Subject: Beginner's folding camera quadcopter

Hello,

We sell flying toys and small cameras through retail chains. The chains review their range with us every year and send back whatever breaks in the first month. For the next season we need a folding camera quadcopter for people who have never flown one, 100,000 a year.

Ready to fly it must weigh less than 250 g, the line drawn in the drone rules. We advertise 20 minutes of hovering on one charge, and it needs thrust of at least twice its weight. Folded, with everything on it, it goes into our carrying case, whose pocket is 160 x 115 x 80 mm.

The pilot tilts the camera from the handset, from level to straight down within 3 seconds, also while the aircraft stands on the floor. When he lets go of the sticks it should hold its height and place. It should notice obstacles on all four sides; our packing line adds that sensor, without tools. It works with our 2.4 GHz handset and sends video to a phone over Wi-Fi, both out to 80 m in the open.

The battery must come out without tools, go in only one way round, and charge from the USB micro-B cable that we already pack. Customers change broken blades themselves with a small screwdriver.

It will hit furniture. An open arm, or a foot, should take a sideways push of 8 N without damage. It flies indoors and outdoors in dry weather, from 0 to 40 °C. The top of the body carries our print, so no fasteners may show there.

Please send us your proposal.

Kind regards,
Product management

**Design reasoning**

## What the brief asks in numbers

I plan on 220 g, or 2.16 N: 0.54 N a rotor in hover. Twice the weight asks for 4.3 N in all; I size for 1.2 N a rotor, 4.8 N. Thrust runs parallel to a vertical arm hinge, so it doesn't fold an arm. The motor's reaction does, up to 15 N mm.

With 121 mm rotors the ideal hovering power is 4 × 0.54^1.5 / √(2 × 1.2 × 0.0115) = 9.6 W. At 50% rotor and 70% drive efficiency that makes 27 W. Electronics add about 5 W, and I allow 36 W. Twenty minutes then take 12 Wh.

## Fitting 121 mm rotors into a 115 mm pocket

The motors stand on a 244 mm diagonal, on arms of 77 mm. The pocket settles most of the layout.

| Choice | Taken | Alternative, and why it loses |
|---|---|---|
| Folded arms | Front pair 20.2 mm above the rear pair, so they stack | All at one height: they lie side by side, one motor wider on each flank, about 140 mm |
| Blades | Each pivots on its own screw | Rigid propellers: laid lengthwise, the front ones reach y = 95 and the rear ones y = -99, 194 mm in all |
| Battery | Two 2 Ah cells in series, 14.8 Wh | One 4 Ah cell: the 10 to 13 A of full throttle doubles, past the 15 A connector |
| Camera drive | Servo behind the head, with a link | Servo on the tilt axis: with its 15 mm body the bracket reaches 28 mm out on one side instead of 20 |

The height step comes from the rear motor. Folded, it sits under the front hinge. Motor, blade and screw head rise 21.55 mm from the arm's underside at z = 15, to 36.55 mm; the deck's underside is at 38. The legs make up the difference, 35.2 mm in front and 15 mm behind.

The rear arms fold first. A folded front leg stands where the open rear arm would be.

## Holding an arm open without a lock

Each arm's eye turns on a hollow 6 mm post of the hull. A boss of the top cover enters the post, and a screw from below draws both together, so nothing shows on top.

Friction alone would have to resist the motor, and it wouldn't bring the arm home to its stop. A steel leaf does both. It is 0.35 × 4.6 mm on a 17.6 mm span: 48EI/L³ = 28 N/mm. With 0.5 mm of preload its V nose presses with 14 N on a 22° flank in the eye. That gives 14 × tan 22° × 6.15 mm = 35 N mm, over twice the motor's 15.

Crossing the crest bends it 0.9 mm. The load is 25 N and the stress 25 × 17.6 / 4 / 0.094 = 1,170 MPa, so it must be hard spring steel.

## Rotors and blades

| Per rotor | Needed | Motor gives |
|---|---|---|
| Hover, about 8,500 rpm | 4.8 W / 890 rad/s = 5.4 mN m | 8 mN m lasting |
| 1.2 N, about 12,700 rpm | 15.8 W / 1,330 rad/s = 12 mN m | 15 mN m peak |

A bought 1503 outrunner of 2,400 rpm/V drives the blades directly. At 13,000 rpm a blade pulls on its screw with 0.95 g × 30 mm × (1,361 rad/s)² ≈ 53 N. That straightens it in flight; in a knock it can swing back.

## Tilting the camera

Servo crank and head lever are both 3.6 mm long, so the head follows one to one. The crank works between 45° and 135° to the link, well away from dead centre. A torsion spring of 1.6 to 3 N mm takes up the play; the servo gives 10 N mm lasting. The head's farthest corner turns at 15.6 mm from an axis 21 mm up, so it clears the floor by 5.4 mm.

## Senses, radio and heat

A barometer under foam holds the height, and a downward camera holds the place. Four infrared emitters in a turret look out to the four sides, and a receiver under a dome on top catches the echoes. The turret's plug and two latches push straight in. Both aerials are quarter waves: 300 / 2.44 / 4 = 31 mm.

The flight board lies over the battery. Air enters by five slots under the nose and leaves by nine in the tail.

## Battery

The pack slides in from the tail. Chamfers on its upper edges refuse it upside down, and a tongue on the lid catches the hull. Tail first, it stops at the latest where the tongue, whose top is 2.6 mm above the lid, meets the front wall of its channel. The USB socket is in the pack's floor, so it charges outside the aircraft.

## Materials and processes

At 100,000 a year the plastic pieces are injection moulded. That asks for even walls of 1.0 to 1.4 mm, draft on skins and ribs, and few undercuts.

| Pieces | Material | Process and what it asks |
|---|---|---|
| Hull, covers, legs, camera shells, bracket, turret, battery case, button | ABS | Moulding; hull parted at the cover's seam without slides |
| Arms | PC-ABS, tougher in knocks | Moulding; open below for core and wires |
| Blades | PA6-GF30, stiff when thin | Moulding; thins to a 0.3 mm trailing edge over the last 2 mm only |
| Crank, link | Acetal, slides dry | Moulding |
| Detent spring | 301 spring steel | Stamped and tumbled |
| Tilt spring | 301 spring steel | Wire coiling |
| Lens bezel | 304 steel | Stamped |
| Lamp lenses | PC | Moulding |
| Pads, film tab | Foam, PET | Die cut |
| Flight, battery and turret boards | FR4 | Etched, parts soldered on |

Motors, servo, cameras, video module, temperature sensor, cells, connectors, shims, wave washers and screws are bought.

## Wires through a folding arm

Three 0.8 mm wires run inside each arm and pass under the eye, below a thin shim. Two humps between the arm's screws give the 10 mm that folding draws out. The camera's lead leaves through the hollow right trunnion, so tilting mostly twists it.

## Assembly and service

1. Screw each motor into its arm and close the arm with its leg cover.
2. Build the camera in its bracket, and screw bracket and belly cover under the hull.
3. Drop the shims over the posts and the detent springs into their slots, then arms and wave washers over the posts.
4. Fit video module and flight board, plug in the wires, fit the lamps.
5. Lay on the top cover and drive its six screws from below.
6. Screw on the blades, push in the turret, slide in the battery.

A blade changes with one screw. Six screws open the body.

## Check against the brief

| Target | Verdict |
|---|---|
| Under 250 g | Estimated at 220 g; a tally of the pieces comes nearer 235 g. To be weighed |
| 20 min hovering | 12 of 14.8 Wh, 81% of the charge. Enough on paper at room temperature; not shown at 0 °C, where the pack gives less, or at 40 °C, where heat may end the flight. The cold pack's charge is to be worked out, then both ends tested |
| Thrust twice the weight | 4.8 / 2.16 = 2.2, and 2.1 at 235 g. To be tested |
| Pocket 160 × 115 × 80 mm | Met: about 143 × 103 × 71 mm, blades folded and camera at its worst angle |
| Level to straight down in 3 s, also on the floor | 90° at 40°/s = 2.3 s, 5.4 mm clear. Speed to be tested |
| Holds height and place | To be tested; place needs light and a patterned floor |
| Obstacles on four sides, sensor added without tools | Fitting met; detection to be tested |
| Handset and video at 80 m | To be tested |
| Battery without tools, one way round, micro-B | Met |
| Blades changed with a screwdriver | Met |
| 8 N on arm or foot | Not shown. An opening push puts 8 × 77 / 7 = 88 N on the rear stop; a folding push slips the detent and swings a front leg against the open rear arm. Both, and a foot's twist on the post, are to be worked out, then tested |
| 0 to 40 °C | To be tested; on hot days the flight board's temperature sensor may cut short hard flying, and perhaps hovering |
| No fasteners on top of the body | Met |

Weak spots that stay open:

- The rear stop lies within 7 mm of its pivot, so a push at the motor reaches it more than ten times larger. A buttress and a web to the post back it up.
- At full thrust an arm may tip until its wave washer is flat: 0.15 / 9.1 × 77 = 1.3 mm at the motor.
- The flight board depends on moving air. In still air of 45 °C, at 70% of full current, I estimate 90 to 110 °C. That is too hot above lithium cells, so the board carries a temperature sensor ahead of a rear motor plug, where the air arrives already warmed. At its limit the flight controller must land the aircraft and stop its motors in time; that function isn't in the model yet. That limit has to be found by test before release, and may cut short hard flying on hot days. Hovering heats the board less: it draws 36 / 7.4 = 4.9 A, against at least 7 A in that estimate. If the heat goes with the square of the current, (4.9 / 7)² = 0.49 of the rise remains, which makes 67 to 77 °C. That is still above the 60 °C usually allowed for lithium cells. How warm the cells get under the board must be worked out before release; if too warm, the board needs more air or a heat spreader.
- The camera tilts but isn't stabilised.
- The detent springs work at high stress; their life needs a cycling test. Full-hard 301 yields at about 965 MPa, so a harder temper, good for 1,170 MPa, must be specified.

design.py (build123d, millimetres) builds the pieces and their assembly, and ends with product, the parts list, where each made piece names the folder of its shop programs. Part 1 of 3:

FILE: design.py
"""Folding camera quadcopter with obstacle turret. Nose toward -y, its left toward +x, origin on the floor amid the rotors."""
import math
from functools import cache

from build123d import *


WALL, THIN = 1.2, 1.0  # shell walls; small cases
DRAFT, FINE, SHUT = 1.0, 0.6, 3  # degrees on skins; on ribs and bosses; where the halves of a mould shut on each other
PLAY, SNUG, LEAD_IN = 0.2, 0.1, 0.3  # between mouldings that move on each other; round spigots; chamfer of bores and pins
CUT, KEEP = Mode.SUBTRACT, Mode.INTERSECT

# Thread-forming screws 1.4 x 5 and 1.7 x 6
SMALL_D, SMALL_L, SMALL_PILOT, SMALL_CLEAR, SMALL_SINK, SMALL_BOSS = 1.4, 5, 1.1, 1.7, 3.1, 3.1
LARGE_D, LARGE_L, LARGE_PILOT, LARGE_CLEAR, LARGE_SINK, LARGE_BOSS = 1.7, 6, 1.3, 2.1, 3.7, 3.7

# Arm hinges: place, height of the arm's underside, open direction and swing of the left arms
FRONT_PIVOT, FRONT_Z, FRONT_OPEN, FRONT_FOLD = (25.3, -42), 35.2, -30, 112
REAR_PIVOT, REAR_Z, REAR_OPEN, REAR_FOLD = (27, 38.5), 15, 33, -120
HINGES = ((FRONT_PIVOT, FRONT_Z, FRONT_OPEN, FRONT_FOLD), (REAR_PIVOT, REAR_Z, REAR_OPEN, REAR_FOLD))
POST_D, POST_FOOT_D, POST_SHOULDER, POST_FLOOR, POST_TOP = 6, 7.2, 5, 5.6, 11  # heights above the arm's underside
SHIM_D, SHIM_T = 9.8, 0.3  # it covers the motor wires where they pass under the eye
WAVE_D, WAVE_T, WAVE_FREE, WAVE_FITTED, WAVES = 8.6, 0.15, 0.45, 0.3, 3  # wave washer, 13 N on the eye
LEAF_T, LEAF_L, LEAF_H, LEAF_R, LEAF_FLANK = 0.35, 19.6, 4.6, 1.4, 40  # detent spring, 28 N/mm
LEAF_BACK, LEAF_SPAN, LEAF_SLOT, LEAF_PRELOAD = 5.8, 17.6, 0.75, 0.5  # its back from the pivot; free, its nose stands 0.5 further out
NOTCH_LIFT, NOTCH_FLANK, NOTCH_CREST, NOTCH_RAMP = 0.4, 22, 5, 0.5  # at each stop the nose is still on a notch's flank, and presses the arm on the stop
SILL_X, LEAF_ROOM_X = 5, 20.4  # the sill under the spring, from the pivot; the hull's wall behind the rear springs
WIRE_WAY_Y, WIRE_WAY_W = 25.6, 2.9  # groove of the rear motor wires, outside the battery tunnel
STOP_BACK, STOP_TOP = ((22.3, 47.5), (24.2, 45.2), (29, 44.6), (30, 48), (22.3, 50)), 23  # buttress of the wall that stops an open rear arm

# Arms: x from the pivot to the motor, z from the underside
ARM_L, ARM_W, ARM_EAVE, ARM_RIDGE, RIDGE_W = 77, 9.2, 10.6, 13, 4
NECK_LOW, NECK_TOP, NECK_START, NECK_BLEND, RAMP_START, RAMP_END = 4.2, 10.2, 9, 2.4, 17.5, 22.5
ROOF_START, RIDGE_START, RIDGE_END, ROOF_END = 12, 17, 63, 67.5
EYE_D, EYE_LOW = 9.6, POST_SHOULDER + SHIM_T
ROOT_CHANNEL, ROOT_END, ROOT_FADE, ROOT_SLOT = 3.4, 13, 21, 1.2  # the neck is solid but for the wires' channel and a coring slot
CUP_D, CUP_H, CUP_SEAT = 18.8, 9, 6
CUP_WINDOW_W = 6.8  # in the cup's floor: the motor's plug passes it
ARM_SCREW_X, CUP_SCREW_R, CUP_SCREW_ANGLE, ARM_BOSS_Z = (28, 57), 5.5, 70, 2.4
LID_T, LID_START, LID_GAP = 1.1, 16.5, 0.15  # the cover under each arm
LEG_RIB_Y, LEG_RIB_BACK, LEG_TIE_H = 1.9, 4.5, 3.3  # ribs in the cup, clear of the motor's screws
LEG_ANGLE, HOOD_H = -22, (3, 7)
FRONT_LEG = ((5.9, 14.2, 7.2), (7.5, 11.9, 6))  # inner edge, outer edge and width, at the top and at the foot
REAR_LEG = ((-1.7, 4.3, 6), (-0.2, 3.9, 5))

# Motor 1503, z from its mounting face
BELL_D, BELL_LOW, MOTOR_H, BELL_TOP_T, BELL_WALL = 18.5, 3.3, 10.3, 2, 0.6
MOUNT_PCD, MOTOR_THREAD, MOTOR_PITCH, MOTOR_SCREW_L, BASE_T = 12, 1.6, 0.35, 3, 1.8  # 3 x M1.6
STATOR_D, STATOR_H, STATOR_Z, SLOTS, POLES, TUBE_D = 15, 3, 4, 9, 12, 5.2
SHAFT_D, BEARING_D, BEARING_H, BEARING_Z = 1.5, 4, 2, (0.8, 5.6)  # bearing 681X

# Blades: x from the screw, leading and trailing edge across, their heights over the bell, thickness, camber
BLADE_R, HUB_D, HUB_H, HUB_PLAY = 5, 5.8, 4.2, 0.15
AEROFOIL = ((0, 0), (0.02, 0.42), (0.1, 0.8), (0.35, 1), (0.7, 0.99), (1, 0.95))  # share of the way from the nose to the taper, and of the thickness
BLADE_EDGE, BLADE_TAPER = 0.3, 2  # the section keeps a wall that fills until it tapers to the trailing edge
BLADE_HEAD_D, BLADE_HEAD_H = 4.3, 0.9
SHOULDER_D, BLADE_THREAD, BLADE_PITCH, BLADE_THREAD_L = 3, 2, 0.4, 2  # M2
BLADE_ROWS = ((1.8, 2.2, -2.2, 2.6, 2.2, 2.4, 0.05), (5, 3.0, -2.4, 3.0, 1.8, 1.8, 0.1), (9, 5.2, -4.2, 3.2, 1.2, 1.3, 0.35),
              (14, 6.4, -6.6, 3.1, 0.3, 1.3, 0.5), (21, 6.7, -8.2, 2.9, -1.0, 1.2, 0.6), (29, 6.4, -8.5, 2.6, -1.1, 1.1, 0.6),
              (37, 5.9, -7.8, 2.2, -0.8, 1.1, 0.5), (44, 5.4, -6.5, 1.8, -0.4, 1.0, 0.4), (50, 4.9, -4.9, 1.5, -0.1, 1.0, 0.3),
              (53.5, 4.4, -3.7, 1.3, 0.1, 1.0, 0.2), (55.5, 3.0, -2.7, 1.1, 0.2, 1.0, 0.15))

# Body. Outlines are the left half, from the nose to the tail, but those of the rear lugs from the tail forward; a third number rounds the corner.
BELLY_Z, KEEL_Z, DECK_Z, SHOULDER_Z, WAIST_Z, LUG_Z = 15, 12.8, 39.2, 45.6, 42.5, 25.4
DECK_LOW = DECK_Z - WALL
SEAM = ((-84, 48.5), (-68, 45), (-52, SHOULDER_Z), (-17, SHOULDER_Z), (-16, WAIST_Z), (0, WAIST_Z), (7, 40.3), (16, 33.5), (21, LUG_Z), (60, LUG_Z))
TUB_X, TUB_FRONT, TAIL_Y = 21, -52.5, 51.5
TUB = ((17.8, TUB_FRONT), (TUB_X, -49.5), (TUB_X, TAIL_Y))
TUNNEL_X, TUNNEL_END, TUNNEL_FOOT = 17, 51.1, 18.9  # inside; its end and its outside at the lugs
CHIN = ((0, -74.8), (14.5, -74.6), (25.6, -65.2), (28.3, -49), (28.3, -44))
BROW, BROW_Z = ((0, -81.2), (16.5, -80.2), (29, -68.6), (30.8, -49), (30.8, -44)), 48.5
CHIN_BEVEL = ((-77.5, 40.9), (-71, DECK_LOW))
SHELF = ((19, -51), (28.4, -51), (29.8, -44), (29.8, -31), (19, -22.5))
JAW, JAW_LEAN, JAW_FLOOR = ((17, 52.9), (29.4, 47.3, 4), (32.9, 42.4, 4), (32.9, 28.8, 4), (17, 18.2)), 11, REAR_Z + NECK_LOW - PLAY
CAP, CAP_TOP, CAP_BEVEL = ((17, 53.3), (30.3, 47.8, 4), (34.6, 43, 4), (35, 28.3, 4), (17, 16.5)), 32.8, 1.8
CAP_PAD = ((18, 50), (25.5, 47.3), (27, 33), (18, 28.8))
CANOPY = ((0, -81.7), (16, -80.3), (28.4, -68), (30.4, -50), (30.4, -29.5), (20.6, -16.3))
CANOPY_Z, FLANK_LEAN, TAIL_LEAN, FLANK_TAPER = 44, 4, 18, 0.8
ROOF = ((-84, 16, 48.4, 0.27), (-68, 16, 50.5, 0.34), (-50, 16, 52.4, 0.37), (-30, 15.6, 53.4, 0.43), (-10, 15, 53.3, 0.49),
        (12, 14.4, 52.9, 0.54), (34, 13.6, 52.1, 0.48), (56, 12.8, 50.6, 0.3))  # y, crease across, crease height, fall of the shoulder
CROWN = 0.5
SCOOP, SCOOP_FLOOR = ((14.6, 10), (12.4, 40.6, 2), (0, 42.2)), ((10, 54), (30, 51.8), (44, 49.6))
NOSE_SCREW, BRACKET_SCREW = (22.2, -59.5), (13.2, -41.8)
BELLY_SCREWS = ((18.6, -24), (18.6, 26))
DECK_WINDOW = ((10, -50), (10, -39.4))
BELLY_LAND, MOUTH_RAMP = 0.7, 0.5
VENT_Y, VENT_PITCH, VENTS, VENT_L, VENT_W = -20, 3.4, 9, 16, 1.4
INLET_Y, INLETS, OUTLET_Z, OUTLETS, GRILLE_PITCH, GRILLE_W = (-70, -56), 5, (43.6, 49.4), 9, 2.8, 1.6  # air over the boards: in under the nose, out at the tail
FLOW_Y, FLOW_W, FLOW_H = -34.4, 6, 4.5  # downward camera
LAMP_AT, LAMP_ANGLE, LAMP_W, LAMP_H, LAMP_BULGE, LAMP_TAB = (20.3, -69.7), -50, 10.2, 5.6, 2, (-1.9, -0.8)
LED_D, LED_FLANGE, LED_L, LED_LEAD, PIN_PITCH = 3, 3.8, 5.2, 4, 2.54
BUTTON_Y, BUTTON_D, BUTTON_TOP = -3.5, 6.6, 53.7
BUTTON_STOP, BUTTON_FREE, BUTTON_TRAVEL = 51.4, 0.45, 0.25  # its collar, the play under that, the switch's stroke

# Boards
PCB_T, WIRE_D = 1, 0.8  # 28 AWG
SLACK_AT, SLACK_R = (53, 3.8), 2.6  # of the motor wires, in the arm
BOARD_X, BOARD_FRONT, BOARD_REAR, BOARD_Z = 17, -46, 30.5, 43
BOARD_TOP = BOARD_Z + PCB_T
BOARD_SCREWS, BOARD_POSTS = ((13, -14), (13, 7)), ((15.8, -44.6), (15.4, 29.2))
MOTOR_SOCKETS, PHASE_PITCH = ((11.8, BOARD_FRONT + 0.9), (11.8, BOARD_REAR - 0.9)), 1.7  # where the wires leave them
MOTOR_SOCKET_W, MOTOR_SOCKET_L, MOTOR_SOCKET_H = 7.6, 5.8, 1.8
SOCKETS = (("Lamp", 2, (11.8, -21)), ("Lamp", 2, (-11.8, -21)), ("Servo", 3, (-3.9, -42)), ("Video", 4, (3.4, -42)))  # JST SH, 1 mm pitch
SWITCH_W, SWITCH_H, SWITCH_BODY_H, SWITCH_BUTTON_D, BUTTON_GRIP = 6, 8, 3.5, 3.5, 0.07
BARO_AT, FOAM_W, FOAM_T = (-11, -3.5), 6, 3
HEAT_AT = (11.8, 19)  # temperature sensor, by a rear speed controller, which gets the air that the front has warmed
VIDEO_W, VIDEO_L, VIDEO_Y, VIDEO_Z, VIDEO_SCREW = 21, 17, -64, 43, (8.3, -66)
AERIAL_AT, AERIAL_D, AERIAL_L, AERIAL_CLIP_X = (-75.6, 45.6), 1.2, 31, 9  # y and z of the quarter-wave whip for 2.4 GHz
RADIO_AT, RADIO_RISE, RADIO_LEG = (0, 26), 1.6, 15  # quarter-wave wire for 2.4 GHz

# Camera
TILT_Y, TILT_Z, TILT_POSE = -69.5, 21, 6
HEAD = ((7.5, -12.1, 3), (11.3, -8.4, 3), (11.7, 12.1, 3.5))
HEAD_R, HEAD_CHEST, HEAD_FACE = 12.1, 8.6, 10.8
FACE = ((4.7, -10.7, 0.8), (7.3, -8.1, 0.8), (8.7, 10.7, 3))
BEZEL_W, BEZEL_T, PANE_H = 0.8, 0.5, 0.3  # the panes stand in the bezel's windows and locate it
FILM_W, FILM_L, FILM_T, FILM_AT, FILM_ANGLE = 5.4, 6.5, 0.2, (9.4, 11.4), 25  # pull tab of the lens film
LENS_Z, DUMMY_Z, HEAD_SCREW = -5.4, 5, (6.4, 4.4)
TRUNNION_D, CABLE_TRUNNION_D, CABLE_TRUNNION_X, CABLE_BORE, SQUARE, SQUARE_GRIP = 4.2, 5, 15.8, 2.6, 2.4, 0.08
COIL_WIRE, COIL_R, COIL_PITCH, COIL_TURNS, COIL_X = 0.3, 3.05, 0.35, 4, -15.2  # tilt spring, 0.016 N mm a degree
HOOK_R, HOOK_L, COIL_LEG, COIL_PRELOAD = 0.6, 0.9, 8, 100  # its hook and leg; degrees of wind left when the camera looks down
SPIGOT_D, SPIGOT_H, CAMERA_W = 3, 0.7, 8.5  # round the screws that close head and bracket; the camera module's body
CHEEK_IN, CHEEK_OUT, CHEEK_FRONT, CHEEK_R, CHEEK_SCREW = 12.1, 20, -79.4, 8.7, (15.8, -77)
BAR_FRONT, BAR_REAR, BAR_X, BAR_UP, BAR_DOWN, BAR_WALL = -56.7, -37.9, 16.6, 6.9, 5.6, 1.1
CRANK_R, CRANK_T, CRANK_PIN, CRANK_X, CRANK_W, CRANK_SET = 3.6, 1.7, 1.6, 11.7, 3, 45  # set: degrees above the link when the camera looks level
LINK_L, LINK_T, LINK_PLAY, LINK_JOGGLE, LEVER_T = 18.5, 1.4, 0.1, (5.6, 9), 1.3
SERVO_Y, SERVO_X, SERVO_L, SERVO_T = TILT_Y + LINK_L, (-7, 8), 16, 8.2  # 2 g servo

# Turret, about its own axis
TURRET_Y, TURRET_SEAT, TURRET_LOW, TURRET_EAVE, TURRET_TOP = -31, 54.2, 58.3, 66, 67
TURRET = ((8.3, -15.1), (13.4, -9), (13.4, 9), (8.3, 15.1))
TURRET_PAD, TURRET_NECK, TURRET_NECK_R = (15.5, 5.2), 9.6, 4.2
EYE_Z, WINDOW_D, DOME_D, DOME_TOP = 62.5, 4.6, 4.9, 70.7
DIMPLE_R, DIMPLE_DEEP = 1.4, 0.15
TURRET_SCREWS, TURRET_PLUG_Y = ((5.6, -11.6), (-5.6, 11.6)), 4
LATCH_X, LATCH_Y, LATCH_W, LATCH_T, LATCH_BARB, LATCH_Z = 6.2, -1.5, 4.4, 1.2, 0.45, 52.05
TURRET_BOARD_Z = TURRET_LOW + WALL
RECEIVER_FLANGE, RECEIVER_L, RECEIVER_PITCH, BAFFLE_Z = 5.8, 8.5, 1.8, 61.8  # a collar keeps the emitters' stray light off the receiver

# Battery pack
PACK_X, PACK_FRONT, PACK_REAR, PACK_LOW, PACK_SEAM, PACK_TOP = 16.6, -31, 58, 15.1, 26.4, 37.8
PACK_TAIL, PACK_SLOPE = ((PACK_X, 50.5, 4), (12.6, PACK_REAR, 2)), ((42, PACK_TOP - 0.1), (PACK_REAR, 34))  # its tail in plan, and from the side
PACK_KEY, PACK_NOSE = 2.2, 0.8  # chamfers: the upper edges, which key it in the tunnel, and the nose
WELD_RIDGE, WELD_SINK, PACK_PILOT_H = 0.3, 0.25, 1.8  # energy director on the tray's rim; the lid is drawn before the weld sinks it
PACK_PILOTS = (((PACK_X, -28.7), 180), ((PACK_X, 47), 180), ((12, PACK_FRONT), 90), ((7, PACK_REAR), -90))  # ribs that locate the lid: on the wall, and their way inward
CELL_W, CELL_L, CELL_T, CELL_FRONT, CELL_TAB_X, PAD_T = 30, 66, 9, -23, 9, 1
PACK_BOARD_Y, PACK_BOARD_Z, PACK_BOARD_W, PACK_BOARD_H = -25.5, 25.8, 30, 19
POWER_Y, POWER_Z, POWER_W, POWER_H, POWER_PITCH = -34, 32.3, 10, 6, 5
POWER_BACK, POWER_RIB, POWER_REACH = 2.8, 1.2, 3.6  # the plug's back from its pins, its two guide ribs, and its blades in the pack
USB_W, USB_T, USB_L, USB_Z = 7.5, 2.6, 5, PACK_LOW + 0.3  # USB micro-B
CHARGE_LAMP, CHARGE_WINDOW_D = (8.6, 18), 1.6  # across and height
CATCH_W, CATCH_T, CATCH_GAP, CATCH_ROOT, CATCH_FOOT, CATCH_KNEE, CATCH_BEND = 20, 1.5, 1.1, 31.5, 2.4, 35.5, 7.5  # 4 N at the thumb
CATCH_TOP = PACK_TOP + CATCH_GAP + CATCH_T
BARB_W, BARB_Y, BARB_H, BARB_PLAY, CATCH_BAR_T = 8, 47, 1.4, 0.4, 2.2
HOOD_X, HOOD_FRONT, HOOD_LOW = CATCH_W / 2 + 0.5, CATCH_ROOT - CATCH_FOOT - 0.6, CATCH_TOP + PLAY  # the deck's channel for the catch, inside


# Outlines and features that the pieces share

def polar(r, angle, about=(0, 0)):
    return about[0] + r * math.cos(math.radians(angle)), about[1] + r * math.sin(math.radians(angle))


def both(half):
    """The whole outline from its left half."""
    return [*half, *[(-p[0], *p[1:]) for p in reversed(half) if p[0]]]


def pair(*spots):
    """Each place on the left and on the right."""
    return [(side * x, y) for x, y in spots for side in (1, -1)]


def sided(points, side):
    return [(side * p[0], *p[1:]) for p in points]


def oblong(x0, x1, y0, y1, r=0):
    return [(x0, y0, r), (x1, y0, r), (x1, y1, r), (x0, y1, r)]


def inset(points, by):
    """The outline with each side moved inward; by is one distance, or one for each side."""
    corners, count = [Vector(*p[:2]) for p in points], len(points)
    by = by if isinstance(by, (list, tuple)) else [by] * count
    turn = math.copysign(1, sum(a.cross(b).Z for a, b in zip(corners, corners[1:] + corners[:1])))
    inward = [Vector(0, 0, turn).cross(b - a).normalized() for a, b in zip(corners, corners[1:] + corners[:1])]
    moved = []
    for k, p in enumerate(points):
        a, b, bend = inward[k - 1], inward[k], inward[k - 1].cross(inward[k]).Z
        shift = a * by[k] if abs(bend) < 1e-6 else Vector(by[k - 1] * b.Y - by[k] * a.Y, by[k] * a.X - by[k - 1] * b.X) / bend
        radius = max(p[2] - by[k] * math.copysign(1, bend * turn), 0.4) if p[2:] and p[2] else 0
        moved.append((p[0] + shift.X, p[1] + shift.Y, radius))
    return moved


def sketch(points, plane=Plane.XY):
    """A closed outline on a plane, its corners rounded where they have a radius."""
    with BuildSketch(plane) as outline:
        Polygon(*[p[:2] for p in points], align=None)
        for p in points:
            if p[2:] and p[2]:
                fillet(outline.vertices().sort_by_distance(p[:2])[0], p[2])
    return outline.sketch


def level(z):
    return Plane.XY.offset(z)


def pad(points, start, end, taper=DRAFT, mode=Mode.ADD, plane=Plane.XY):
    """Extrudes an outline from one height over the plane to another; its sides lean in toward the end."""
    way = plane.z_dir * math.copysign(1, end - start)
    solid = extrude(sketch(points, plane.offset(start)), abs(end - start), dir=way, mode=Mode.PRIVATE).solid()
    if taper:
        sides = [f for f in solid.faces() if abs(f.normal_at().dot(way)) < 0.5]
        solid = solid.draft(sides, Plane(plane.offset(start).origin, z_dir=way), taper)
    add(solid, mode=mode)


def across(profile, half, mode=Mode.ADD):
    """Extrudes a side view (y, z) to both sides."""
    extrude(sketch(profile, Plane.YZ), half, both=True, mode=mode)


def along(profile, half, mode=Mode.ADD, plane=Plane.XZ):
    """Extrudes a front view (x, z) to both sides."""
    extrude(sketch(profile, plane), half, both=True, mode=mode)


def boss(spots, d, start, end, taper=FINE, mode=Mode.ADD, plane=Plane.XY):
    """Round bosses or holes of diameter d at the start, which narrow toward the end."""
    height, way = abs(end - start), plane.z_dir * math.copysign(1, end - start)
    foot = (Align.CENTER, Align.CENTER, Align.MIN)
    with Locations(*[Plane(plane.from_local_coords((x, y, start)), z_dir=way) for x, y in spots]):
        if taper:
            Cone(d / 2, d / 2 - height * slope(taper), height, align=foot, mode=mode)
        else:
            Cylinder(d / 2, height, align=foot, mode=mode)


def hole(spots, d, start, end, taper=0, plane=Plane.XY):
    boss(spots, d, start, end, taper, CUT, plane)


def lead_in(spots, d, mouth, way, size=LEAD_IN, plane=Plane.XY):
    """Chamfers the mouth of bores that run this way from it."""
    hole(spots, d + 2 * size, mouth, mouth + way * (size + 0.1), 45, plane)


def spigot(spots, d, start, end, taper=FINE, size=LEAD_IN, plane=Plane.XY):
    """Bosses with a chamfered end; d is their size at the chamfer."""
    edge = end - math.copysign(size, end - start)
    boss(spots, d, edge, start, -taper, plane=plane)
    boss(spots, d, edge, end, 45, plane=plane)


def block(x0, x1, y0, y1, z0, z1, mode=Mode.ADD):
    with Locations((x0, y0, z0)):
        Box(x1 - x0, y1 - y0, z1 - z0, align=Align.MIN, mode=mode)


def slope(angle):
    return math.tan(math.radians(angle))


def grille(count):
    """Left and right edges of a row of air slots."""
    return [(x - GRILLE_W / 2, x + GRILLE_W / 2) for x in ((k - (count - 1) / 2) * GRILLE_PITCH for k in range(count))]


AXIS = [(0, 0)]
FORWARD = Plane.XZ  # heights count toward the nose
LEFTWARD = Plane.YZ


# Top cover

@cache
def under_seam(drop=0.0):
    """All that lies under the seam between hull and cover, or so far under it."""
    with BuildPart() as room:
        across([*[(y - drop / 2, z - drop) for y, z in SEAM], (90, LUG_Z - drop), (90, -30), (-120, -30), (-120, BROW_Z)], 80)
    return room.part


@cache
def under_roof(depth):
    """The crowned back with its two sloping shoulders."""
    with BuildPart() as roof:
        for y, crease, height, fall in ROOF:
            top, edge = height - depth, height - depth * math.hypot(1, fall) - fall * (37 - crease)
            with BuildSketch(FORWARD.offset(-y)):
                with BuildLine():
                    ThreePointArc((-crease, top), (0, top + CROWN), (crease, top))
                    Polyline((crease, top), (37, edge), (37, 10), (-37, 10), (-37, edge), (-crease, top))
                make_face()
        loft()
    return roof.part


@cache
def scoop(depth):
    """The dip in the back, ahead of the tail's rim."""
    (y0, z0), middle, (y1, z1) = [(y, z - depth) for y, z in SCOOP_FLOOR]
    with BuildPart() as dip:
        with BuildSketch(LEFTWARD):
            with BuildLine():
                ThreePointArc((y0, z0), middle, (y1, z1))
                Polyline((y1, z1), (y1 + 4, z1), (y1 + 4, 56), (y0, 56), (y0, z0))
            make_face()
        extrude(amount=20, both=True)
        pad(inset(both(SCOOP), 0.9 - depth), 49.2 - depth, 56, -12, KEEP)
    return dip.part


@cache
def canopy(depth=0.0):
    """The top cover's skin as a solid, or the surface so far under it."""
    low, high = LUG_Z - 2, 55
    flank = [(TUB_X + (WAIST_Z - z) * slope(FLANK_LEAN), tail_wall(z)) for z in (low, high)]
    with BuildPart() as skin:
        loft([sketch(inset(both([(x, -20), (x - FLANK_TAPER, y)]), depth), level(z)) for (x, y), z in zip(flank, (low, high))], ruled=True)
        pad(inset(both([*CANOPY, (14, -7.5)]), depth), CANOPY_Z, high, 3)
        add(under_roof(depth), mode=KEEP)
        add(scoop(depth), mode=CUT)
        for side in (1, -1):
            add(lug_cap(side, depth))
    return skin.part


def lug_cap(side, depth):
    with BuildPart() as cap:
        pad(inset(sided(CAP, side), depth), LUG_Z - 2, CAP_TOP - depth, 2)
        chamfer(cap.faces().sort_by(Axis.Z)[-1].edges(), CAP_BEVEL - depth * 0.6)
        block(-40, 40, TAIL_Y + 0.4 - depth, 60, 0, 40, CUT)
    return cap.part


@cache
def tail_opening():
    with BuildPart() as opening:
        pad(oblong(-TUNNEL_FOOT - 0.35, TUNNEL_FOOT + 0.35, 44, 64), LUG_Z - 3, DECK_Z + PLAY, SHUT)
        pad(oblong(-HOOD_X - WALL - 0.5, HOOD_X + WALL + 0.5, 44, 64), DECK_Z - 1, HOOD_LOW + WALL + PLAY, SHUT)
    return opening.part


def tail_wall(z, depth=0.0):
    return TAIL_Y + 0.7 - (z - LUG_Z) * slope(TAIL_LEAN) - depth


@cache
def outlets():
    """Air slots in the tail."""
    low, high = OUTLET_Z
    with BuildPart() as slots:
        for x0, x1 in grille(OUTLETS):
            block(x0, x1, tail_wall(high, WALL + 0.1), TAIL_Y, low, high)
    return slots.part


@cache
def arm_reliefs():
    """Room under shoulders and lug caps for the ridges of the folded arms."""
    with BuildPart() as reliefs:
        for side in (1, -1):
            pad(swing(HINGES[1], side), LUG_Z - 1, REAR_Z + ARM_RIDGE + PLAY, 3)
            add(ridge_sweep(side))
    return reliefs.part


def ridge_sweep(side):
    low, high = FRONT_Z + NECK_TOP + PLAY, FRONT_Z + ARM_RIDGE + PLAY
    with BuildPart() as sweep:
        pad(swing(HINGES[0], side), CANOPY_Z, high, 3)
        with Locations((side * FRONT_PIVOT[0], FRONT_PIVOT[1], low - 2)):
            fall = (RIDGE_START - ROOF_START) / (high - low)
            Cone(ROOF_START - 2 * fall, RIDGE_START + fall, high - low + 3, align=(Align.CENTER, Align.CENTER, Align.MIN), mode=CUT)
    return sweep.part


@cache
def cover_fittings():
    """Bosses, collars and pins under the top cover."""
    with BuildPart() as inside:
        for (x, y), z, _, _ in HINGES:
            ceiling = z + NECK_TOP + WAVE_FITTED
            boss(pair((x, y)), EYE_D - 0.6, ceiling, z + 17, -FINE)
            hole(pair((x, y)), EYE_D - 2.8, ceiling, z + 17, FINE)
            for side in (1, -1):
                pad(sided(oblong(x - LEAF_BACK - 0.6, x - 4, y - 0.7, y + 0.7), side), ceiling, z + 17, -FINE)  # holds the detent spring down
            spigot(pair((x, y)), LARGE_BOSS - SNUG, z + 17, z + POST_FLOOR)
        spigot(pair(NOSE_SCREW), LARGE_BOSS, 54, FRONT_Z + POST_FLOOR)
        for side in (1, -1):  # a rib from each front hinge to its nose screw
            x, y = NOSE_SCREW
            pad(sided(oblong(x, x + WALL, y + 0.8, FRONT_PIVOT[1] - 3), side), FRONT_Z + NECK_TOP + WAVE_FITTED, 54, -FINE)
        boss([(0, BUTTON_Y)], BUTTON_D + 2.6, BUTTON_STOP, 54, 0)
        boss(pair(polar(-1.5, LAMP_ANGLE, LAMP_AT)), 1.8, DECK_Z + LAMP_H - 0.2, 54, -FINE)  # holds the lamp down
        add(canopy(WALL / 2) + under_seam(), mode=KEEP)
    return inside.part


@cache
def make_top_cover():
    neck = oblong(-TURRET_NECK, TURRET_NECK, TURRET_Y - TURRET_NECK, TURRET_Y + TURRET_NECK, TURRET_NECK_R)
    with BuildPart() as cover:
        add(canopy())
        pad(neck, TURRET_SEAT - 1, TURRET_SEAT, 0)
        for side in (1, -1):  # raised panel on each lug cap, with a groove round it
            add(cap_panel(side)[0], mode=CUT)
            add(cap_panel(side)[1])
        add(canopy(WALL), mode=CUT)
        add(under_seam(), mode=CUT)
        add(tail_opening(), mode=CUT)
        add(outlets(), mode=CUT)
        add(arm_reliefs(), mode=CUT)
        hole(pair(FRONT_PIVOT), WAVE_D + 2 * PLAY, SHOULDER_Z - 1, FRONT_Z + NECK_TOP + WAVE_FITTED)
        add(cover_fittings())
        for (x, y), z, _, _ in HINGES:
            hole(pair((x, y)), LARGE_PILOT, z + POST_FLOOR, z + POST_FLOOR + LARGE_L - 0.5, FINE)
        hole(pair(NOSE_SCREW), LARGE_PILOT, FRONT_Z + POST_FLOOR, FRONT_Z + POST_FLOOR + LARGE_L - 0.5, FINE)
        hole([(0, BUTTON_Y)], BUTTON_D + 2 * PLAY, 50, 56)
        lead_in([(0, BUTTON_Y)], BUTTON_D + 2 * PLAY, BUTTON_STOP, 1)
        plug_y, latch_y = TURRET_Y + TURRET_PLUG_Y, TURRET_Y + LATCH_Y
        block(-5.4, 5.4, plug_y - 1.6, plug_y + 1.6, 50, 56, CUT)  # turret socket
        for side in (1, -1):  # turret latches
            pad(sided(oblong(LATCH_X - 0.05, LATCH_X + LATCH_T + LATCH_BARB + PLAY, latch_y - LATCH_W / 2 - PLAY, latch_y + LATCH_W / 2 + PLAY), side), 50, 56, 0, CUT)
    return cover.part


@cache
def cap_panel(side):
    """The groove and the wedge that it frames."""
    with BuildPart() as groove:
        pad(inset(sided(CAP_PAD, side), -0.7), CAP_TOP - 0.3, CAP_TOP + 1, 0)
        add(flank_solid(), mode=CUT)
    with BuildPart() as wedge:
        pad(sided(CAP_PAD, side), CAP_TOP - 0.5, CAP_TOP + 1.2, 8)
        along(sided([(17, CAP_TOP + 1.3), (28, CAP_TOP + 0.1), (28, 40), (17, 40)], side), 60, CUT)
    return groove.part, wedge.part


def flank_solid():
    with BuildPart() as middle:
        block(-TUB_X - 0.3, TUB_X + 0.3, 0, 60, 20, 40)
    return middle.part


# Hull

@cache
def nose_tray(depth=0.0):
    """The nose under the brow, or the room so far inside it."""
    (y0, z0), (y1, z1) = CHIN_BEVEL
    lean = [1.15 * depth] * 4 + [-4 * depth] + [1.15 * depth] * 4
    with BuildPart() as tray:
        loft([sketch(inset(both(outline), lean), level(z)) for outline, z in ((CHIN, DECK_LOW), (BROW, BROW_Z))], ruled=True)
        across([(y0, z0 + depth), (y1, z1 + depth), (-30, z1 + depth), (-30, 30), (y0, 30)], 40, CUT)
    return tray.part


def swing(hinge, side):
    """The sector that an arm sweeps; its sides are the arm's stops."""
    pivot, _, start, fold = hinge
    half, way = ARM_W / 2 - NECK_LOW * slope(DRAFT), math.copysign(90, fold)
    apex = polar(-half / math.sin(math.radians(abs(fold) / 2)), start + fold / 2, pivot)
    ends = [polar(half, angle + turn, polar(26, angle, pivot)) for angle, turn in ((start, -way), (start + fold, way))]
    return sided([apex, ends[0], polar(36, start + fold / 2, pivot), ends[1]], side)


def lamp_plane(side):
    """x along the lamp's face, y outward."""
    x, y = LAMP_AT
    return Plane((side * x, y, 0), x_dir=polar(1, side * (LAMP_ANGLE - 90)))


@cache
def hull_rooms():
    """The battery tunnel and the nose compartment, open below."""
    wide, narrow = TUNNEL_X + 0.1, TUNNEL_X + 0.1 - (DECK_LOW - BELLY_Z) * slope(FINE)
    key, mouth = PACK_KEY + 0.1, TUNNEL_END - (DECK_LOW + 1 - LUG_Z) * slope(SHUT)
    with BuildPart() as rooms:
        pad(inset(both(TUB), WALL + (SHOULDER_Z - BELLY_Z) * slope(DRAFT)), BELLY_Z - 1, DECK_LOW, FINE)
        add(under_seam(1.4), mode=KEEP)
        pad(both([(wide, BELLY_Z - 1), (narrow, DECK_LOW - key), (narrow - key, DECK_LOW)]), 10, -62, 0, plane=FORWARD)  # its corners refuse a pack that is upside down
        across([(mouth - 3 * MOUTH_RAMP, DECK_LOW), (mouth, DECK_LOW + MOUTH_RAMP), (62, DECK_LOW + MOUTH_RAMP), (62, DECK_LOW)], narrow - key)
        pad(oblong(-HOOD_X, HOOD_X, HOOD_FRONT, 62), DECK_LOW, HOOD_LOW, FINE)
        pad(oblong(-BAR_X - 0.3, BAR_X + 0.3, TUB_FRONT - 1, TUB_FRONT + 4), BELLY_Z - 1, TILT_Z + BAR_UP + 0.3, FINE)
    return rooms.part


@cache
def tunnel_shell():
    """The tunnel's outside under the cover, with the channel and the bar for the pack's catch."""
    top, bar = HOOD_LOW + WALL, BARB_Y + BARB_PLAY
    with BuildPart() as shell:
        pad(oblong(-HOOD_X - WALL, HOOD_X + WALL, HOOD_FRONT - WALL, 60), DECK_Z - 1, top, FINE)
        pad(oblong(-HOOD_X, HOOD_X, bar, 60), top, HOOD_LOW + CATCH_BAR_T, 0)
        pad(oblong(-TUNNEL_FOOT, TUNNEL_FOOT, 0, TUNNEL_END), LUG_Z - 1, 50, SHUT, KEEP)
        pad(oblong(-TUNNEL_FOOT, TUNNEL_FOOT, 0, TUNNEL_END), LUG_Z - 1, DECK_Z, SHUT)
        for side in (1, -1):  # two ribs make the groove of the rear motor wires
            for y in (WIRE_WAY_Y - WIRE_WAY_W / 2 - 0.9, WIRE_WAY_Y + WIRE_WAY_W / 2):
                with BuildPart():
                    pad(sided(oblong(TUNNEL_X + 0.5, TUNNEL_FOOT + 1, y - 0.15, y + 1.05), side), LUG_Z - 1, DECK_Z - 3, FINE)
                    pad(oblong(-TUNNEL_FOOT - 0.9, TUNNEL_FOOT + 0.9, 0, 60), LUG_Z - 1, DECK_Z, SHUT, KEEP)
    return shell.part


@cache
def hull_pockets():
    """What is hollowed out of the hull from above."""
    with BuildPart() as pockets:
        add(nose_tray(WALL))
        pad(oblong(-TUB_X + WALL + 0.1, TUB_X - WALL - 0.1, -50, 9), DECK_Z, 50, -FINE)
        for side in (1, -1):
            pad(inset(sided(SHELF, side), [0, WALL + 0.2, WALL + 0.2, WALL + 0.2, 0]), DECK_Z, 50, -FINE)
            add(jaw_hollow(side))
            pad(swing(HINGES[0], side), DECK_Z, 50, -3)
            pad(swing(HINGES[1], side), JAW_FLOOR, LUG_Z + 6, -3)
            pad(sided(oblong(LEAF_ROOM_X, TUB_X + 0.4, WIRE_WAY_Y - WIRE_WAY_W / 2, REAR_PIVOT[1] + LEAF_SPAN / 2), side), BELLY_Z + WALL, LUG_Z + 1, -FINE)
    return pockets.part


@cache
def hull_windows():
    """Ways through the deck for cables, air and battery catch, and the lamps' openings."""
    with BuildPart() as windows:
        pad(both(DECK_WINDOW), DECK_LOW, DECK_Z + 1, -3)
        pad(oblong(-POWER_PITCH / 2 - 1, POWER_PITCH / 2 + 1, POWER_Y + 1, PACK_FRONT + POWER_REACH + 0.6, 0.5), DECK_LOW, DECK_Z + 1, -3)  # the power plug's blades pass it
        for x0, x1 in grille(INLETS):
            pad(oblong(x0, x1, *INLET_Y, 0.5), DECK_LOW, DECK_Z + 1, 0)
        pad(oblong(-BARB_W / 2 - 0.8, BARB_W / 2 + 0.8, BARB_Y - 4, BARB_Y + BARB_PLAY, 0.5), HOOD_LOW, HOOD_LOW + CATCH_BAR_T + 1, 0)
        for side in (1, -1):
            pad(oblong(-LAMP_W / 2 - 0.1, LAMP_W / 2 + 0.1, -4, 9), DECK_Z, 50, -SHUT, plane=lamp_plane(side))
            pad(oblong(-LAMP_W / 2 - 1.55, LAMP_W / 2 + 1.55, LAMP_TAB[0] - 0.1, LAMP_TAB[1] + 0.1), DECK_Z, 50, -FINE, plane=lamp_plane(side))
    return windows.part


POWER_FACE, POWER_LOW, GUIDE_TOP = PACK_FRONT - PLAY, POWER_Z - POWER_H / 2, BOARD_Z - 0.9
POWER_BODY = both([(POWER_W / 2 + POWER_RIB, POWER_Y - POWER_BACK), (POWER_W / 2 + POWER_RIB, POWER_Y - POWER_BACK + POWER_RIB),
                   (POWER_W / 2, POWER_Y - POWER_BACK + POWER_RIB), (POWER_W / 2, POWER_FACE)])


@cache
def plug_well():
    """The power plug slides down into it, and its ribs take the push and pull of the pack."""
    with BuildPart() as well:
        pad(inset(POWER_BODY, -SNUG / 2), POWER_LOW + 1, GUIDE_TOP - 0.5, -FINE)
        pad(inset(POWER_BODY, -SNUG / 2 - 0.1), GUIDE_TOP - 0.5, GUIDE_TOP, -35)
    return well.part


@cache
def plug_guide():
    outside = oblong(-POWER_W / 2 - POWER_RIB - 1.4, POWER_W / 2 + POWER_RIB + 1.4, POWER_Y - POWER_BACK - 1.4, POWER_Y)
    with BuildPart() as guide:
        pad(outside, DECK_LOW + 0.1, GUIDE_TOP, FINE)
        pad(outside, DECK_LOW + 0.1, POWER_LOW + 1, FINE)
        for side in (1, -1):  # the pack's stops
            pad(sided(oblong(POWER_W / 2 + 1.4, 14, PACK_FRONT - 1.4, PACK_FRONT), side), DECK_LOW + 0.1, DECK_LOW - 2.8, 0)
            pad(sided(oblong(POWER_W / 2 + 1.4, POWER_W / 2 + 2.4, POWER_Y - 0.5, PACK_FRONT - 1), side), DECK_LOW + 0.1, DECK_LOW - 2.8, 0)
    return guide.part


@cache
def hull_sinks():
    """Counterbores for the cover's six screws."""
    with BuildPart() as sinks:
        for spot, z in ((FRONT_PIVOT, FRONT_Z), (REAR_PIVOT, REAR_Z), (NOSE_SCREW, FRONT_Z)):
            boss(pair(spot), LARGE_SINK, z + POST_FLOOR - WALL, z - 1, -FINE)
    return sinks.part


@cache
def lamp_posts():
    with BuildPart() as posts:
        for side in (1, -1):
            pad(oblong(-LAMP_W / 2 - 2.8, LAMP_W / 2 + 2.8, LAMP_TAB[0] - 1.3, 6), DECK_LOW + 0.5, 44.5, FINE, plane=lamp_plane(side))
        add(nose_tray(WALL / 2), mode=KEEP)
    return posts.part


def spring_seats(side, x, y, z, floor):
    """A slot for each end of a detent spring, and the sill that it stands on, which keeps the wires off its edge."""
    back, near, end = x - LEAF_BACK, LEAF_SPAN / 2, (LEAF_L + SNUG) / 2 + LEAF_H * slope(FINE)
    mouth, lip, top = back + LEAF_SLOT, back + LEAF_SLOT + 0.8, z + NECK_TOP
    slot = [(back - WALL, near), (back, near), (back, end), (mouth, end), (mouth, near), (lip, near), (lip, end + WALL), (back - WALL, end + WALL)]
    with BuildPart() as seats:
        for way in (1, -1):
            pad([(side * u, y + way * v) for u, v in slot], top, floor - 0.1, -FINE)
            pad([(side * u, y + way * v) for u, v, _ in oblong(back, mouth, near - 1, end)], top - 0.5, top, -35, CUT)
        pad(sided(oblong(back - THIN, x - SILL_X, y - end - 0.5, y + end + 0.5), side), z + EYE_LOW, floor - 0.1, -FINE)
        if z == REAR_Z:
            pad(inset(sided(JAW, side), WALL / 2), LUG_Z + 1, BELLY_Z, JAW_LEAN, KEEP)
    return seats.part


@cache
def aerial_clips():
    """Two saddles on the nose's front wall."""
    y, z = AERIAL_AT
    half = AERIAL_D / 2 + 0.02
    with BuildPart() as clips:
        for x in (-AERIAL_CLIP_X, AERIAL_CLIP_X):
            pad(oblong(x - THIN / 2, x + THIN / 2, y - 6, y + half + THIN), z + half, DECK_LOW, -FINE)
        across([(y - half - LEAD_IN, z + half), (y - half, z + half - LEAD_IN), (y - half, z - half, half - 0.05), (y + half, z - half, half - 0.05),
                (y + half, z + half - LEAD_IN), (y + half + LEAD_IN, z + half)], AERIAL_L / 2, CUT)
        add(nose_tray(WALL / 2), mode=KEEP)
    return clips.part


@cache
def make_hull():
    with BuildPart() as hull:
        pad(both(TUB), SHOULDER_Z + 1, BELLY_Z)
        add(nose_tray())
        for side in (1, -1):
            pad(sided(SHELF, side), SHOULDER_Z + 1, DECK_LOW)
            add(lug_jaw(side))
            pad([(-LAMP_W / 2, -3), (LAMP_W / 2, -3), (LAMP_W / 2, 0.4), (0, LAMP_BULGE + 1.6, 6), (-LAMP_W / 2, 0.4)], DECK_Z, DECK_LOW, 0, plane=lamp_plane(side))
        add(under_seam(), mode=KEEP)
        add(tunnel_shell())
        add(hull_rooms(), mode=CUT)
        add(hull_pockets(), mode=CUT)
        add(lamp_posts())
        add(aerial_clips())
        add(hull_windows(), mode=CUT)
        add(plug_guide())
        add(plug_well(), mode=CUT)
        for ((x, y), z, _, _), floor in zip(HINGES, (DECK_Z, BELLY_Z + WALL)):  # hinge posts and spring seats
            boss(pair((x, y)), POST_FOOT_D, z + POST_SHOULDER, floor - 0.1, -FINE)
            spigot(pair((x, y)), POST_D - 0.12, z + POST_SHOULDER, z + POST_TOP)
            if z == FRONT_Z:  # the front bores locate the cover; the rear ones are slots, which take up its shrinkage
                hole(pair((x, y)), LARGE_BOSS, z + POST_FLOOR, z + POST_TOP, -FINE)
            else:
                with BuildSketch(level(z + POST_FLOOR)), Locations(*pair((x, y))):
                    SlotOverall(LARGE_BOSS + PLAY, LARGE_BOSS, 90)
                extrude(amount=POST_TOP - POST_FLOOR, taper=-FINE, mode=CUT)
            lead_in(pair((x, y)), LARGE_BOSS + 0.1, z + POST_TOP, -1)
            hole(pair((x, y)), LARGE_CLEAR, z, z + POST_FLOOR)
            for side in (1, -1):
                add(spring_seats(side, x, y, z, floor))
        boss(pair(NOSE_SCREW), LARGE_SINK + 2 * WALL, DECK_Z - 0.1, FRONT_Z + POST_FLOOR)
        hole(pair(NOSE_SCREW), LARGE_CLEAR, DECK_LOW, FRONT_Z + POST_FLOOR)
        add(hull_sinks(), mode=CUT)
        boss(pair(*BOARD_SCREWS, VIDEO_SCREW), SMALL_BOSS + 0.3, BOARD_Z, DECK_Z - 0.1, -FINE)  # board bosses
        hole(pair(*BOARD_SCREWS, VIDEO_SCREW), SMALL_PILOT, DECK_LOW + 0.5, BOARD_Z)
        boss(pair(*BOARD_POSTS), 1.8, BOARD_Z, DECK_Z - 0.1, -FINE)  # under the board's sockets
        spigot(pair(BRACKET_SCREW), LARGE_BOSS, DECK_LOW + 0.1, TILT_Z + WALL)  # camera bracket's bosses
        hole(pair(BRACKET_SCREW), LARGE_PILOT, TILT_Z + WALL, TILT_Z + LARGE_L, FINE)
        hole(pair(BRACKET_SCREW), 1.5, TILT_Z + LARGE_L + WALL, DECK_Z + 1, -FINE)
        for (x, y), top in zip(BELLY_SCREWS, (DECK_LOW, LUG_Z - 1.4)):  # belly bosses, which also guide the pack
            for side in (1, -1):
                pad(sided([(x - 1.6, y - 1.8, 1.3), (x + 1.2, y - 1.8), (x + 1.2, y + 1.8), (x - 1.6, y + 1.8, 1.3)], side), BELLY_Z, top + 0.1, -FINE)
        hole(pair(*BELLY_SCREWS), SMALL_PILOT, BELLY_Z, BELLY_Z + SMALL_L, FINE)
    return hull.part


def jaw_hollow(side):
    x, y = REAR_PIVOT
    with BuildPart() as hollow:
        pad(inset(sided(JAW, side), WALL + 0.1), LUG_Z + 1, BELLY_Z + WALL, JAW_LEAN)
        pad(sided(oblong(TUB_X, 40, 0, 60), side), BELLY_Z, LUG_Z + 1, -FINE, KEEP)
        pad(sided(STOP_BACK, side), BELLY_Z, STOP_TOP, FINE, CUT)
        pad(sided(oblong(x, 40, y, TAIL_Y), side), BELLY_Z, JAW_FLOOR, FINE, CUT)  # a web under the wires ties the stop to the post
    return hollow.part


def lug_jaw(side):
    with BuildPart() as jaw:
        pad(sided(JAW, side), LUG_Z + 1, BELLY_Z, JAW_LEAN)
        chamfer(jaw.faces().sort_by(Axis.Z)[0].edges().filter_by(lambda e: abs(e.center().X) > TUB_X), 0.9)
        block(-40, 40, TAIL_Y - 0.7, 60, 0, 40, CUT)
    return jaw.part


# Belly cover

@cache
def belly_pan(depth=0.0):
    rim = inset(both(TUB), (SHOULDER_Z + 1 - BELLY_Z) * slope(DRAFT) + 1.45 * depth)
    with BuildPart() as pan:
        pad(rim, BELLY_Z, BELLY_Z - BELLY_LAND, 0)
        pad(rim, BELLY_Z - BELLY_LAND, KEEL_Z + depth, 45)
    return pan.part


@cache
def belly_sinks():
    with BuildPart() as sinks:
        for x, y in BELLY_SCREWS:
            for side in (1, -1):
                r = SMALL_SINK / 2
                pad(sided([(x - r, y - r, r - 0.1), (x + 4, y - r), (x + 4, y + r), (x - r, y + r, r - 0.1)], side), BELLY_Z - THIN, KEEL_Z - 1, 0)
    return sinks.part


def belly_ramp():
    """It leads the pack onto the rails."""
    with BuildPart() as ramp:
        across([(TAIL_Y - 2.8, PACK_LOW), (TAIL_Y - 0.4, BELLY_Z - MOUTH_RAMP), (TAIL_Y + 1, BELLY_Z - MOUTH_RAMP), (TAIL_Y + 2, PACK_LOW)], TUNNEL_X)
    return ramp.part


@cache
def make_belly_cover():
    floor = KEEL_Z + WALL
    with BuildPart() as belly:
        add(belly_pan())
        add(belly_pan(WALL), mode=CUT)
        for x, y in pair(*BELLY_SCREWS):
            pad(oblong(x - math.copysign(2.6, x), x + math.copysign(0.8, x), y - 2.6, y + 2.6), floor - 0.1, BELLY_Z, 0)
        add(belly_sinks(), mode=CUT)
        hole(pair(*BELLY_SCREWS), SMALL_CLEAR, KEEL_Z, BELLY_Z)
        for x in (-11, 11):  # rails under the pack
            pad(oblong(x - THIN / 2, x + THIN / 2, PACK_FRONT + 1, TAIL_Y - 2), floor - 0.1, PACK_LOW - 0.05, FINE)
        add(belly_ramp(), mode=CUT)
        for side in (1, -1):  # pocket of the downward camera
            pad(sided(oblong(FLOW_W / 2 + 0.1, FLOW_W / 2 + 1.1, FLOW_Y - 2.5, FLOW_Y + 2.5), side), floor - 0.1, floor + 2.6, 0)
        hole([(0, FLOW_Y)], 4.2, KEEL_Z, floor)
        with BuildSketch(level(KEEL_Z)):
            with Locations(*[(0, VENT_Y + k * VENT_PITCH) for k in range(VENTS)]):
                SlotOverall(VENT_L, VENT_W)
        extrude(amount=WALL, mode=CUT)
    return belly.part


# Arms and their covers

ARM_UNDERSIDE = ((-10, EYE_LOW), (NECK_START - NECK_BLEND, EYE_LOW), (NECK_START, NECK_LOW), (RAMP_START, NECK_LOW), (RAMP_END, 0), (ARM_L + 20, 0))
MOTOR_AT = (ARM_L, 0)
MOTOR_SCREWS = [polar(MOUNT_PCD / 2, 120 * k) for k in range(3)]
LID_SCREWS = [*[(x, 0) for x in ARM_SCREW_X], *[polar(CUP_SCREW_R, way * CUP_SCREW_ANGLE, MOTOR_AT) for way in (1, -1)]]
LID_D, CUP_FLOOR = CUP_D - 2 * WALL - 2 * LID_GAP, CUP_SEAT - WALL
LEG_PLANE = Plane((ARM_L, 0, 0), x_dir=polar(1, LEG_ANGLE))

def beam(depth):
    """The arm's beam with its bevelled back, or the channel so far inside it."""
    half, eave, ridge = ARM_W / 2 - depth, ARM_EAVE - depth * 0.45, ARM_RIDGE - depth
    root = [(NECK_START - NECK_BLEND, 0), (NECK_START - NECK_BLEND, EYE_LOW), (NECK_START - 1, EYE_LOW), (ROOT_FADE, ridge)] if depth else [
        (2, 0), (2, NECK_TOP), (ROOF_START, NECK_TOP), (RIDGE_START, ridge)]
    top = [(RIDGE_END - depth / 3, ridge), (ROOF_END - depth / 3, CUP_H - depth)]
    ends = [(ROOF_END + 0.1, CUP_FLOOR), (ARM_L, CUP_FLOOR)] if depth else [(ARM_L, CUP_H)]
    with BuildPart() as body:
        extrude(sketch(both([(half, 0), (half - eave * slope(DRAFT), eave), (RIDGE_W / 2 - depth * 0.4, ridge)]), LEFTWARD), ARM_L, dir=(1, 0, 0))
        along([*root, *top, *ends, (ARM_L, 0)], ARM_W, KEEP)
        if depth:
            for side in (1, -1):
                pad([(0, side * ROOT_CHANNEL / 2), (ROOT_END, side * ROOT_CHANNEL / 2), (LID_START - 0.2, side * (half + 0.1)), (0, side * ARM_W)], 0, ARM_RIDGE, -FINE, CUT)
            pad(oblong(EYE_D / 2, ROOT_END + 1, -ROOT_SLOT / 2, ROOT_SLOT / 2, 0.5), NECK_LOW, NECK_TOP - 2, FINE)
    return body.part


NOSE_R = LEAF_R + LEAF_T
NOSE_SEAT = EYE_D / 2 + NOSE_R - NOTCH_LIFT  # from the pivot to the centre of the spring's nose, with the arm on a stop


def notches(hinge):
    """The open and the folded notch: a floor, the flank that the nose bears on, and a bevelled crest."""
    _, _, start, fold = hinge
    touch = polar(NOSE_R, 180 - NOTCH_FLANK, (NOSE_SEAT, 0))
    floor, crest = [polar(along_flank, 90 - NOTCH_FLANK, touch) for along_flank in (-0.9, 0.25)]
    end = polar(1, 90 - NOTCH_CREST, crest)
    outline = [(floor[0], -EYE_D / 3), floor, crest, end, (NOSE_SEAT, end[1]), (NOSE_SEAT, -EYE_D / 3)]
    return [[tuple(Vector(u, math.copysign(1, way) * v).rotate(Axis.Z, 180 - stop))[:2] for u, v in outline] for stop, way in ((start, -fold), (start + fold, fold))]


def eye(hinge):
    with BuildPart() as cam:
        boss(AXIS, EYE_D, EYE_LOW, NECK_TOP)
        for notch in notches(hinge):
            pad(notch, EYE_LOW, NECK_TOP, -FINE, CUT)
    return cam.part


def notch_ramp(hinge):
    """It pushes the spring's nose back as the arm goes down its post."""
    with BuildPart() as ramp:
        pad(inset(notches(hinge)[0], -NOTCH_RAMP), EYE_LOW, EYE_LOW + 2 * NOTCH_RAMP, 27)
    return ramp.part


def hood(start, top, drop, grow=0.0):
    """The front leg's head beside the motor cup, from start outward: no higher than top, and so far under its sloping roof."""
    (inner, outer, width), _ = FRONT_LEG
    fall = (HOOD_H[1] - HOOD_H[0]) / (outer - CUP_D / 2 + 0.6)
    side_view = [(start, 0), (start, top), (outer - (top + drop - HOOD_H[0]) / fall, top), (outer + 1, HOOD_H[0] - drop - fall), (outer + 1, 0)]
    with BuildPart() as head:
        pad(inset(oblong(inner, outer, -width / 2, width / 2, 1), -grow), 0, HOOD_H[1] + 1, SHUT, plane=LEG_PLANE)
        along(side_view, width, KEEP, Plane(LEG_PLANE.origin, x_dir=LEG_PLANE.x_dir, z_dir=-LEG_PLANE.y_dir))
    return head.part


@cache
def hood_room():
    """Under the roof and through the cup's wall, where the leg's head goes in."""
    return hood(FRONT_LEG[0][0] + 1, CUP_FLOOR, 1.6, 0.1)


@cache
def arm(hinge, hooded):
    with BuildPart() as body:
        add(beam(0))
        boss([MOTOR_AT], CUP_D, 0, CUP_H, DRAFT)
        if hooded:
            add(hood(CUP_D / 2 - 2, HOOD_H[1], 0))
            add(hood_room(), mode=CUT)
        along([*ARM_UNDERSIDE[:-1], (RAMP_END, -1), (-10, -1)], ARM_W, CUT)
        add(beam(WALL), mode=CUT)
        add(eye(hinge))
        add(notch_ramp(hinge), mode=CUT)
        hole(AXIS, POST_D + PLAY, EYE_LOW, NECK_TOP, -FINE)
        hole([MOTOR_AT], CUP_D - 2 * WALL, 0, CUP_FLOOR, FINE)
        hole([MOTOR_AT], CUP_D - 2 * WALL - 0.3, CUP_H, CUP_SEAT, FINE)
        for x in ARM_SCREW_X:  # eight-sided bosses
            pad([polar(SMALL_BOSS / 2 + 0.1, 22.5 + 45 * k, (x, 0)) for k in range(8)], ARM_BOSS_Z, ARM_RIDGE - WALL + 0.2, -FINE)
        boss(LID_SCREWS[2:], SMALL_BOSS, ARM_BOSS_Z, CUP_SEAT - 1, 0)
        hole(LID_SCREWS, SMALL_PILOT, ARM_BOSS_Z, ARM_BOSS_Z + SMALL_L + 1)
        hole([(ARM_L + x, y) for x, y in MOTOR_SCREWS], MOTOR_THREAD + 0.3, CUP_FLOOR, CUP_SEAT)
        pad(oblong(ARM_L - 7.4, ARM_L - 4, -CUP_WINDOW_W / 2, CUP_WINDOW_W / 2, 1), CUP_FLOOR, CUP_SEAT, 0, CUT)  # motor wires and their plug
    return body.part


def leg(sizes, length, plane, depth):
    """The tapering leg, or its hollow, which is open at the top."""
    (inner, outer, half), (heel, toe, sole) = [(near + depth, far - depth, width / 2 - depth) for near, far, width in sizes]
    low = 1.5 * depth - length
    with BuildPart() as strut:
        along([(inner, 0), (heel, low), (toe, low), (outer, 0)], half + 1, plane=Plane(plane.origin, x_dir=plane.x_dir, z_dir=-plane.y_dir))
        along(both([(sole, low), (half, 0)]), CUP_D, KEEP, Plane(plane.origin, x_dir=plane.y_dir, z_dir=plane.x_dir))
        if depth:
            pad(oblong(inner, outer, -half, half), 0, CUP_SEAT, -FINE, plane=plane)
        else:
            fillet(strut.edges().sort_by(SortBy.LENGTH)[-4:], 0.8)
    return strut.part


def leg_ribs(front):
    """They carry a knock on the foot to the cup's screws and floor."""
    with BuildPart() as ribs:
        for side in (1, -1):
            pad(oblong(ARM_L - LEG_RIB_BACK, ARM_L + CUP_D / 2, side * LEG_RIB_Y, side * (LEG_RIB_Y + WALL)), 0, CUP_FLOOR - 0.1, FINE)
        if front:
            pad(oblong(*FRONT_LEG[0][:2], -5, 5), 0, LEG_TIE_H, FINE, plane=LEG_PLANE)
        boss([MOTOR_AT], LID_D, 0, CUP_SEAT, mode=KEEP)
    return ribs.part


@cache
def leg_cover(sizes, length, front):
    plane = LEG_PLANE if front else Plane((ARM_L, 0, 0))
    half = ARM_W / 2 - WALL - LID_GAP
    under = [(LID_START, NECK_LOW), *ARM_UNDERSIDE[3:5], (ARM_L, 0)]
    over = [(x + 0.4 * (k in (1, 2)), z + LID_T) for k, (x, z) in enumerate(under)]
    with BuildPart() as cover:
        along([*under, *reversed(over)], half)
        boss([MOTOR_AT], LID_D, 0, LID_T)
        boss(LID_SCREWS, SMALL_SINK + 1.9, 0, ARM_BOSS_Z, 0)
        add(leg_ribs(front))
        add(leg(sizes, length, plane, 0))
        if front:
            add(hood(sizes[0][0] + 0.5, LEG_TIE_H, 1.7))
            add(hood(LID_D / 2, CUP_FLOOR - 0.1, 1.7))
        add(leg(sizes, length, plane, WALL + 0.2 * front), mode=CUT)
        hole(LID_SCREWS, SMALL_SINK, 0, ARM_BOSS_Z - LID_T)
        hole(LID_SCREWS, SMALL_CLEAR, 0, ARM_BOSS_Z)
    return cover.part


def mirrored(left):
    with BuildPart() as right:
        add(left)
        mirror(about=Plane.XZ, mode=Mode.REPLACE)
    return right.part


def make_front_arm_left():
    return arm(HINGES[0], True)


def make_front_arm_right():
    return mirrored(make_front_arm_left())


def make_rear_arm_left():
    return arm(HINGES[1], False)


def make_rear_arm_right():
    return mirrored(make_rear_arm_left())


def make_front_leg_left():
    return leg_cover(FRONT_LEG, FRONT_Z, True)


def make_front_leg_right():
    return mirrored(make_front_leg_left())


def make_rear_leg_left():
    return leg_cover(REAR_LEG, REAR_Z, False)


def make_rear_leg_right():
    return mirrored(make_rear_leg_left())


LEAF_RISE = LEAF_BACK - NOSE_SEAT + LEAF_R + LEAF_H / 2 * slope(FINE)  # it follows the cam's draft
LEAF_MID_R = LEAF_R + LEAF_T / 2
LEAF_STRAIGHT = (LEAF_RISE - 2 * LEAF_MID_R * (1 - math.cos(math.radians(LEAF_FLANK)))) / math.sin(math.radians(LEAF_FLANK))
LEAF_NOSE = 2 * LEAF_MID_R * math.sin(math.radians(LEAF_FLANK)) + LEAF_STRAIGHT * math.cos(math.radians(LEAF_FLANK))


def make_detent_spring():
    """As it sits: a strip along y with a V nose toward +x, its back on x = 0."""
    foot = LEAF_NOSE - LEAF_MID_R * slope(LEAF_FLANK / 2)
    middle, tip = LEAF_T / 2, LEAF_T / 2 + foot * slope(LEAF_FLANK)
    with BuildPart() as spring:
        with BuildSketch():
            with BuildLine():
                FilletPolyline((middle, -LEAF_L / 2), (middle, -foot), (tip, 0), (middle, foot), (middle, LEAF_L / 2), radius=LEAF_MID_R)
            trace(line_width=LEAF_T)
        extrude(amount=LEAF_H)
    return spring.part


def make_hinge_shim():
    with BuildPart() as shim:
        boss(AXIS, SHIM_D, 0, SHIM_T, 0)
        hole(AXIS, POST_D + PLAY, 0, SHIM_T)
    return shim.part


def make_wave_washer():
    """At its free height: the cover's collar presses it down on the eye."""
    steps = 8 * WAVES
    with BuildPart() as washer:
        rims = [Edge.make_spline([(*polar(d / 2, 360 * k / steps), (WAVE_FREE - WAVE_T) * math.sin(math.pi * WAVES * k / steps) ** 2) for k in range(steps)], periodic=True)
                for d in (POST_D + PLAY, WAVE_D)]
        add(Solid.extrude(Face.make_surface_from_curves(*rims), (0, 0, WAVE_T)))
    return washer.part


# Blades

def camber_point(row, share):
    """On the camber line, at that share of the chord from the leading edge."""
    _, lead, trail, high, low, _, camber = row
    return lead + (trail - lead) * share, high + (low - high) * share + 4 * camber * share * (1 - share)
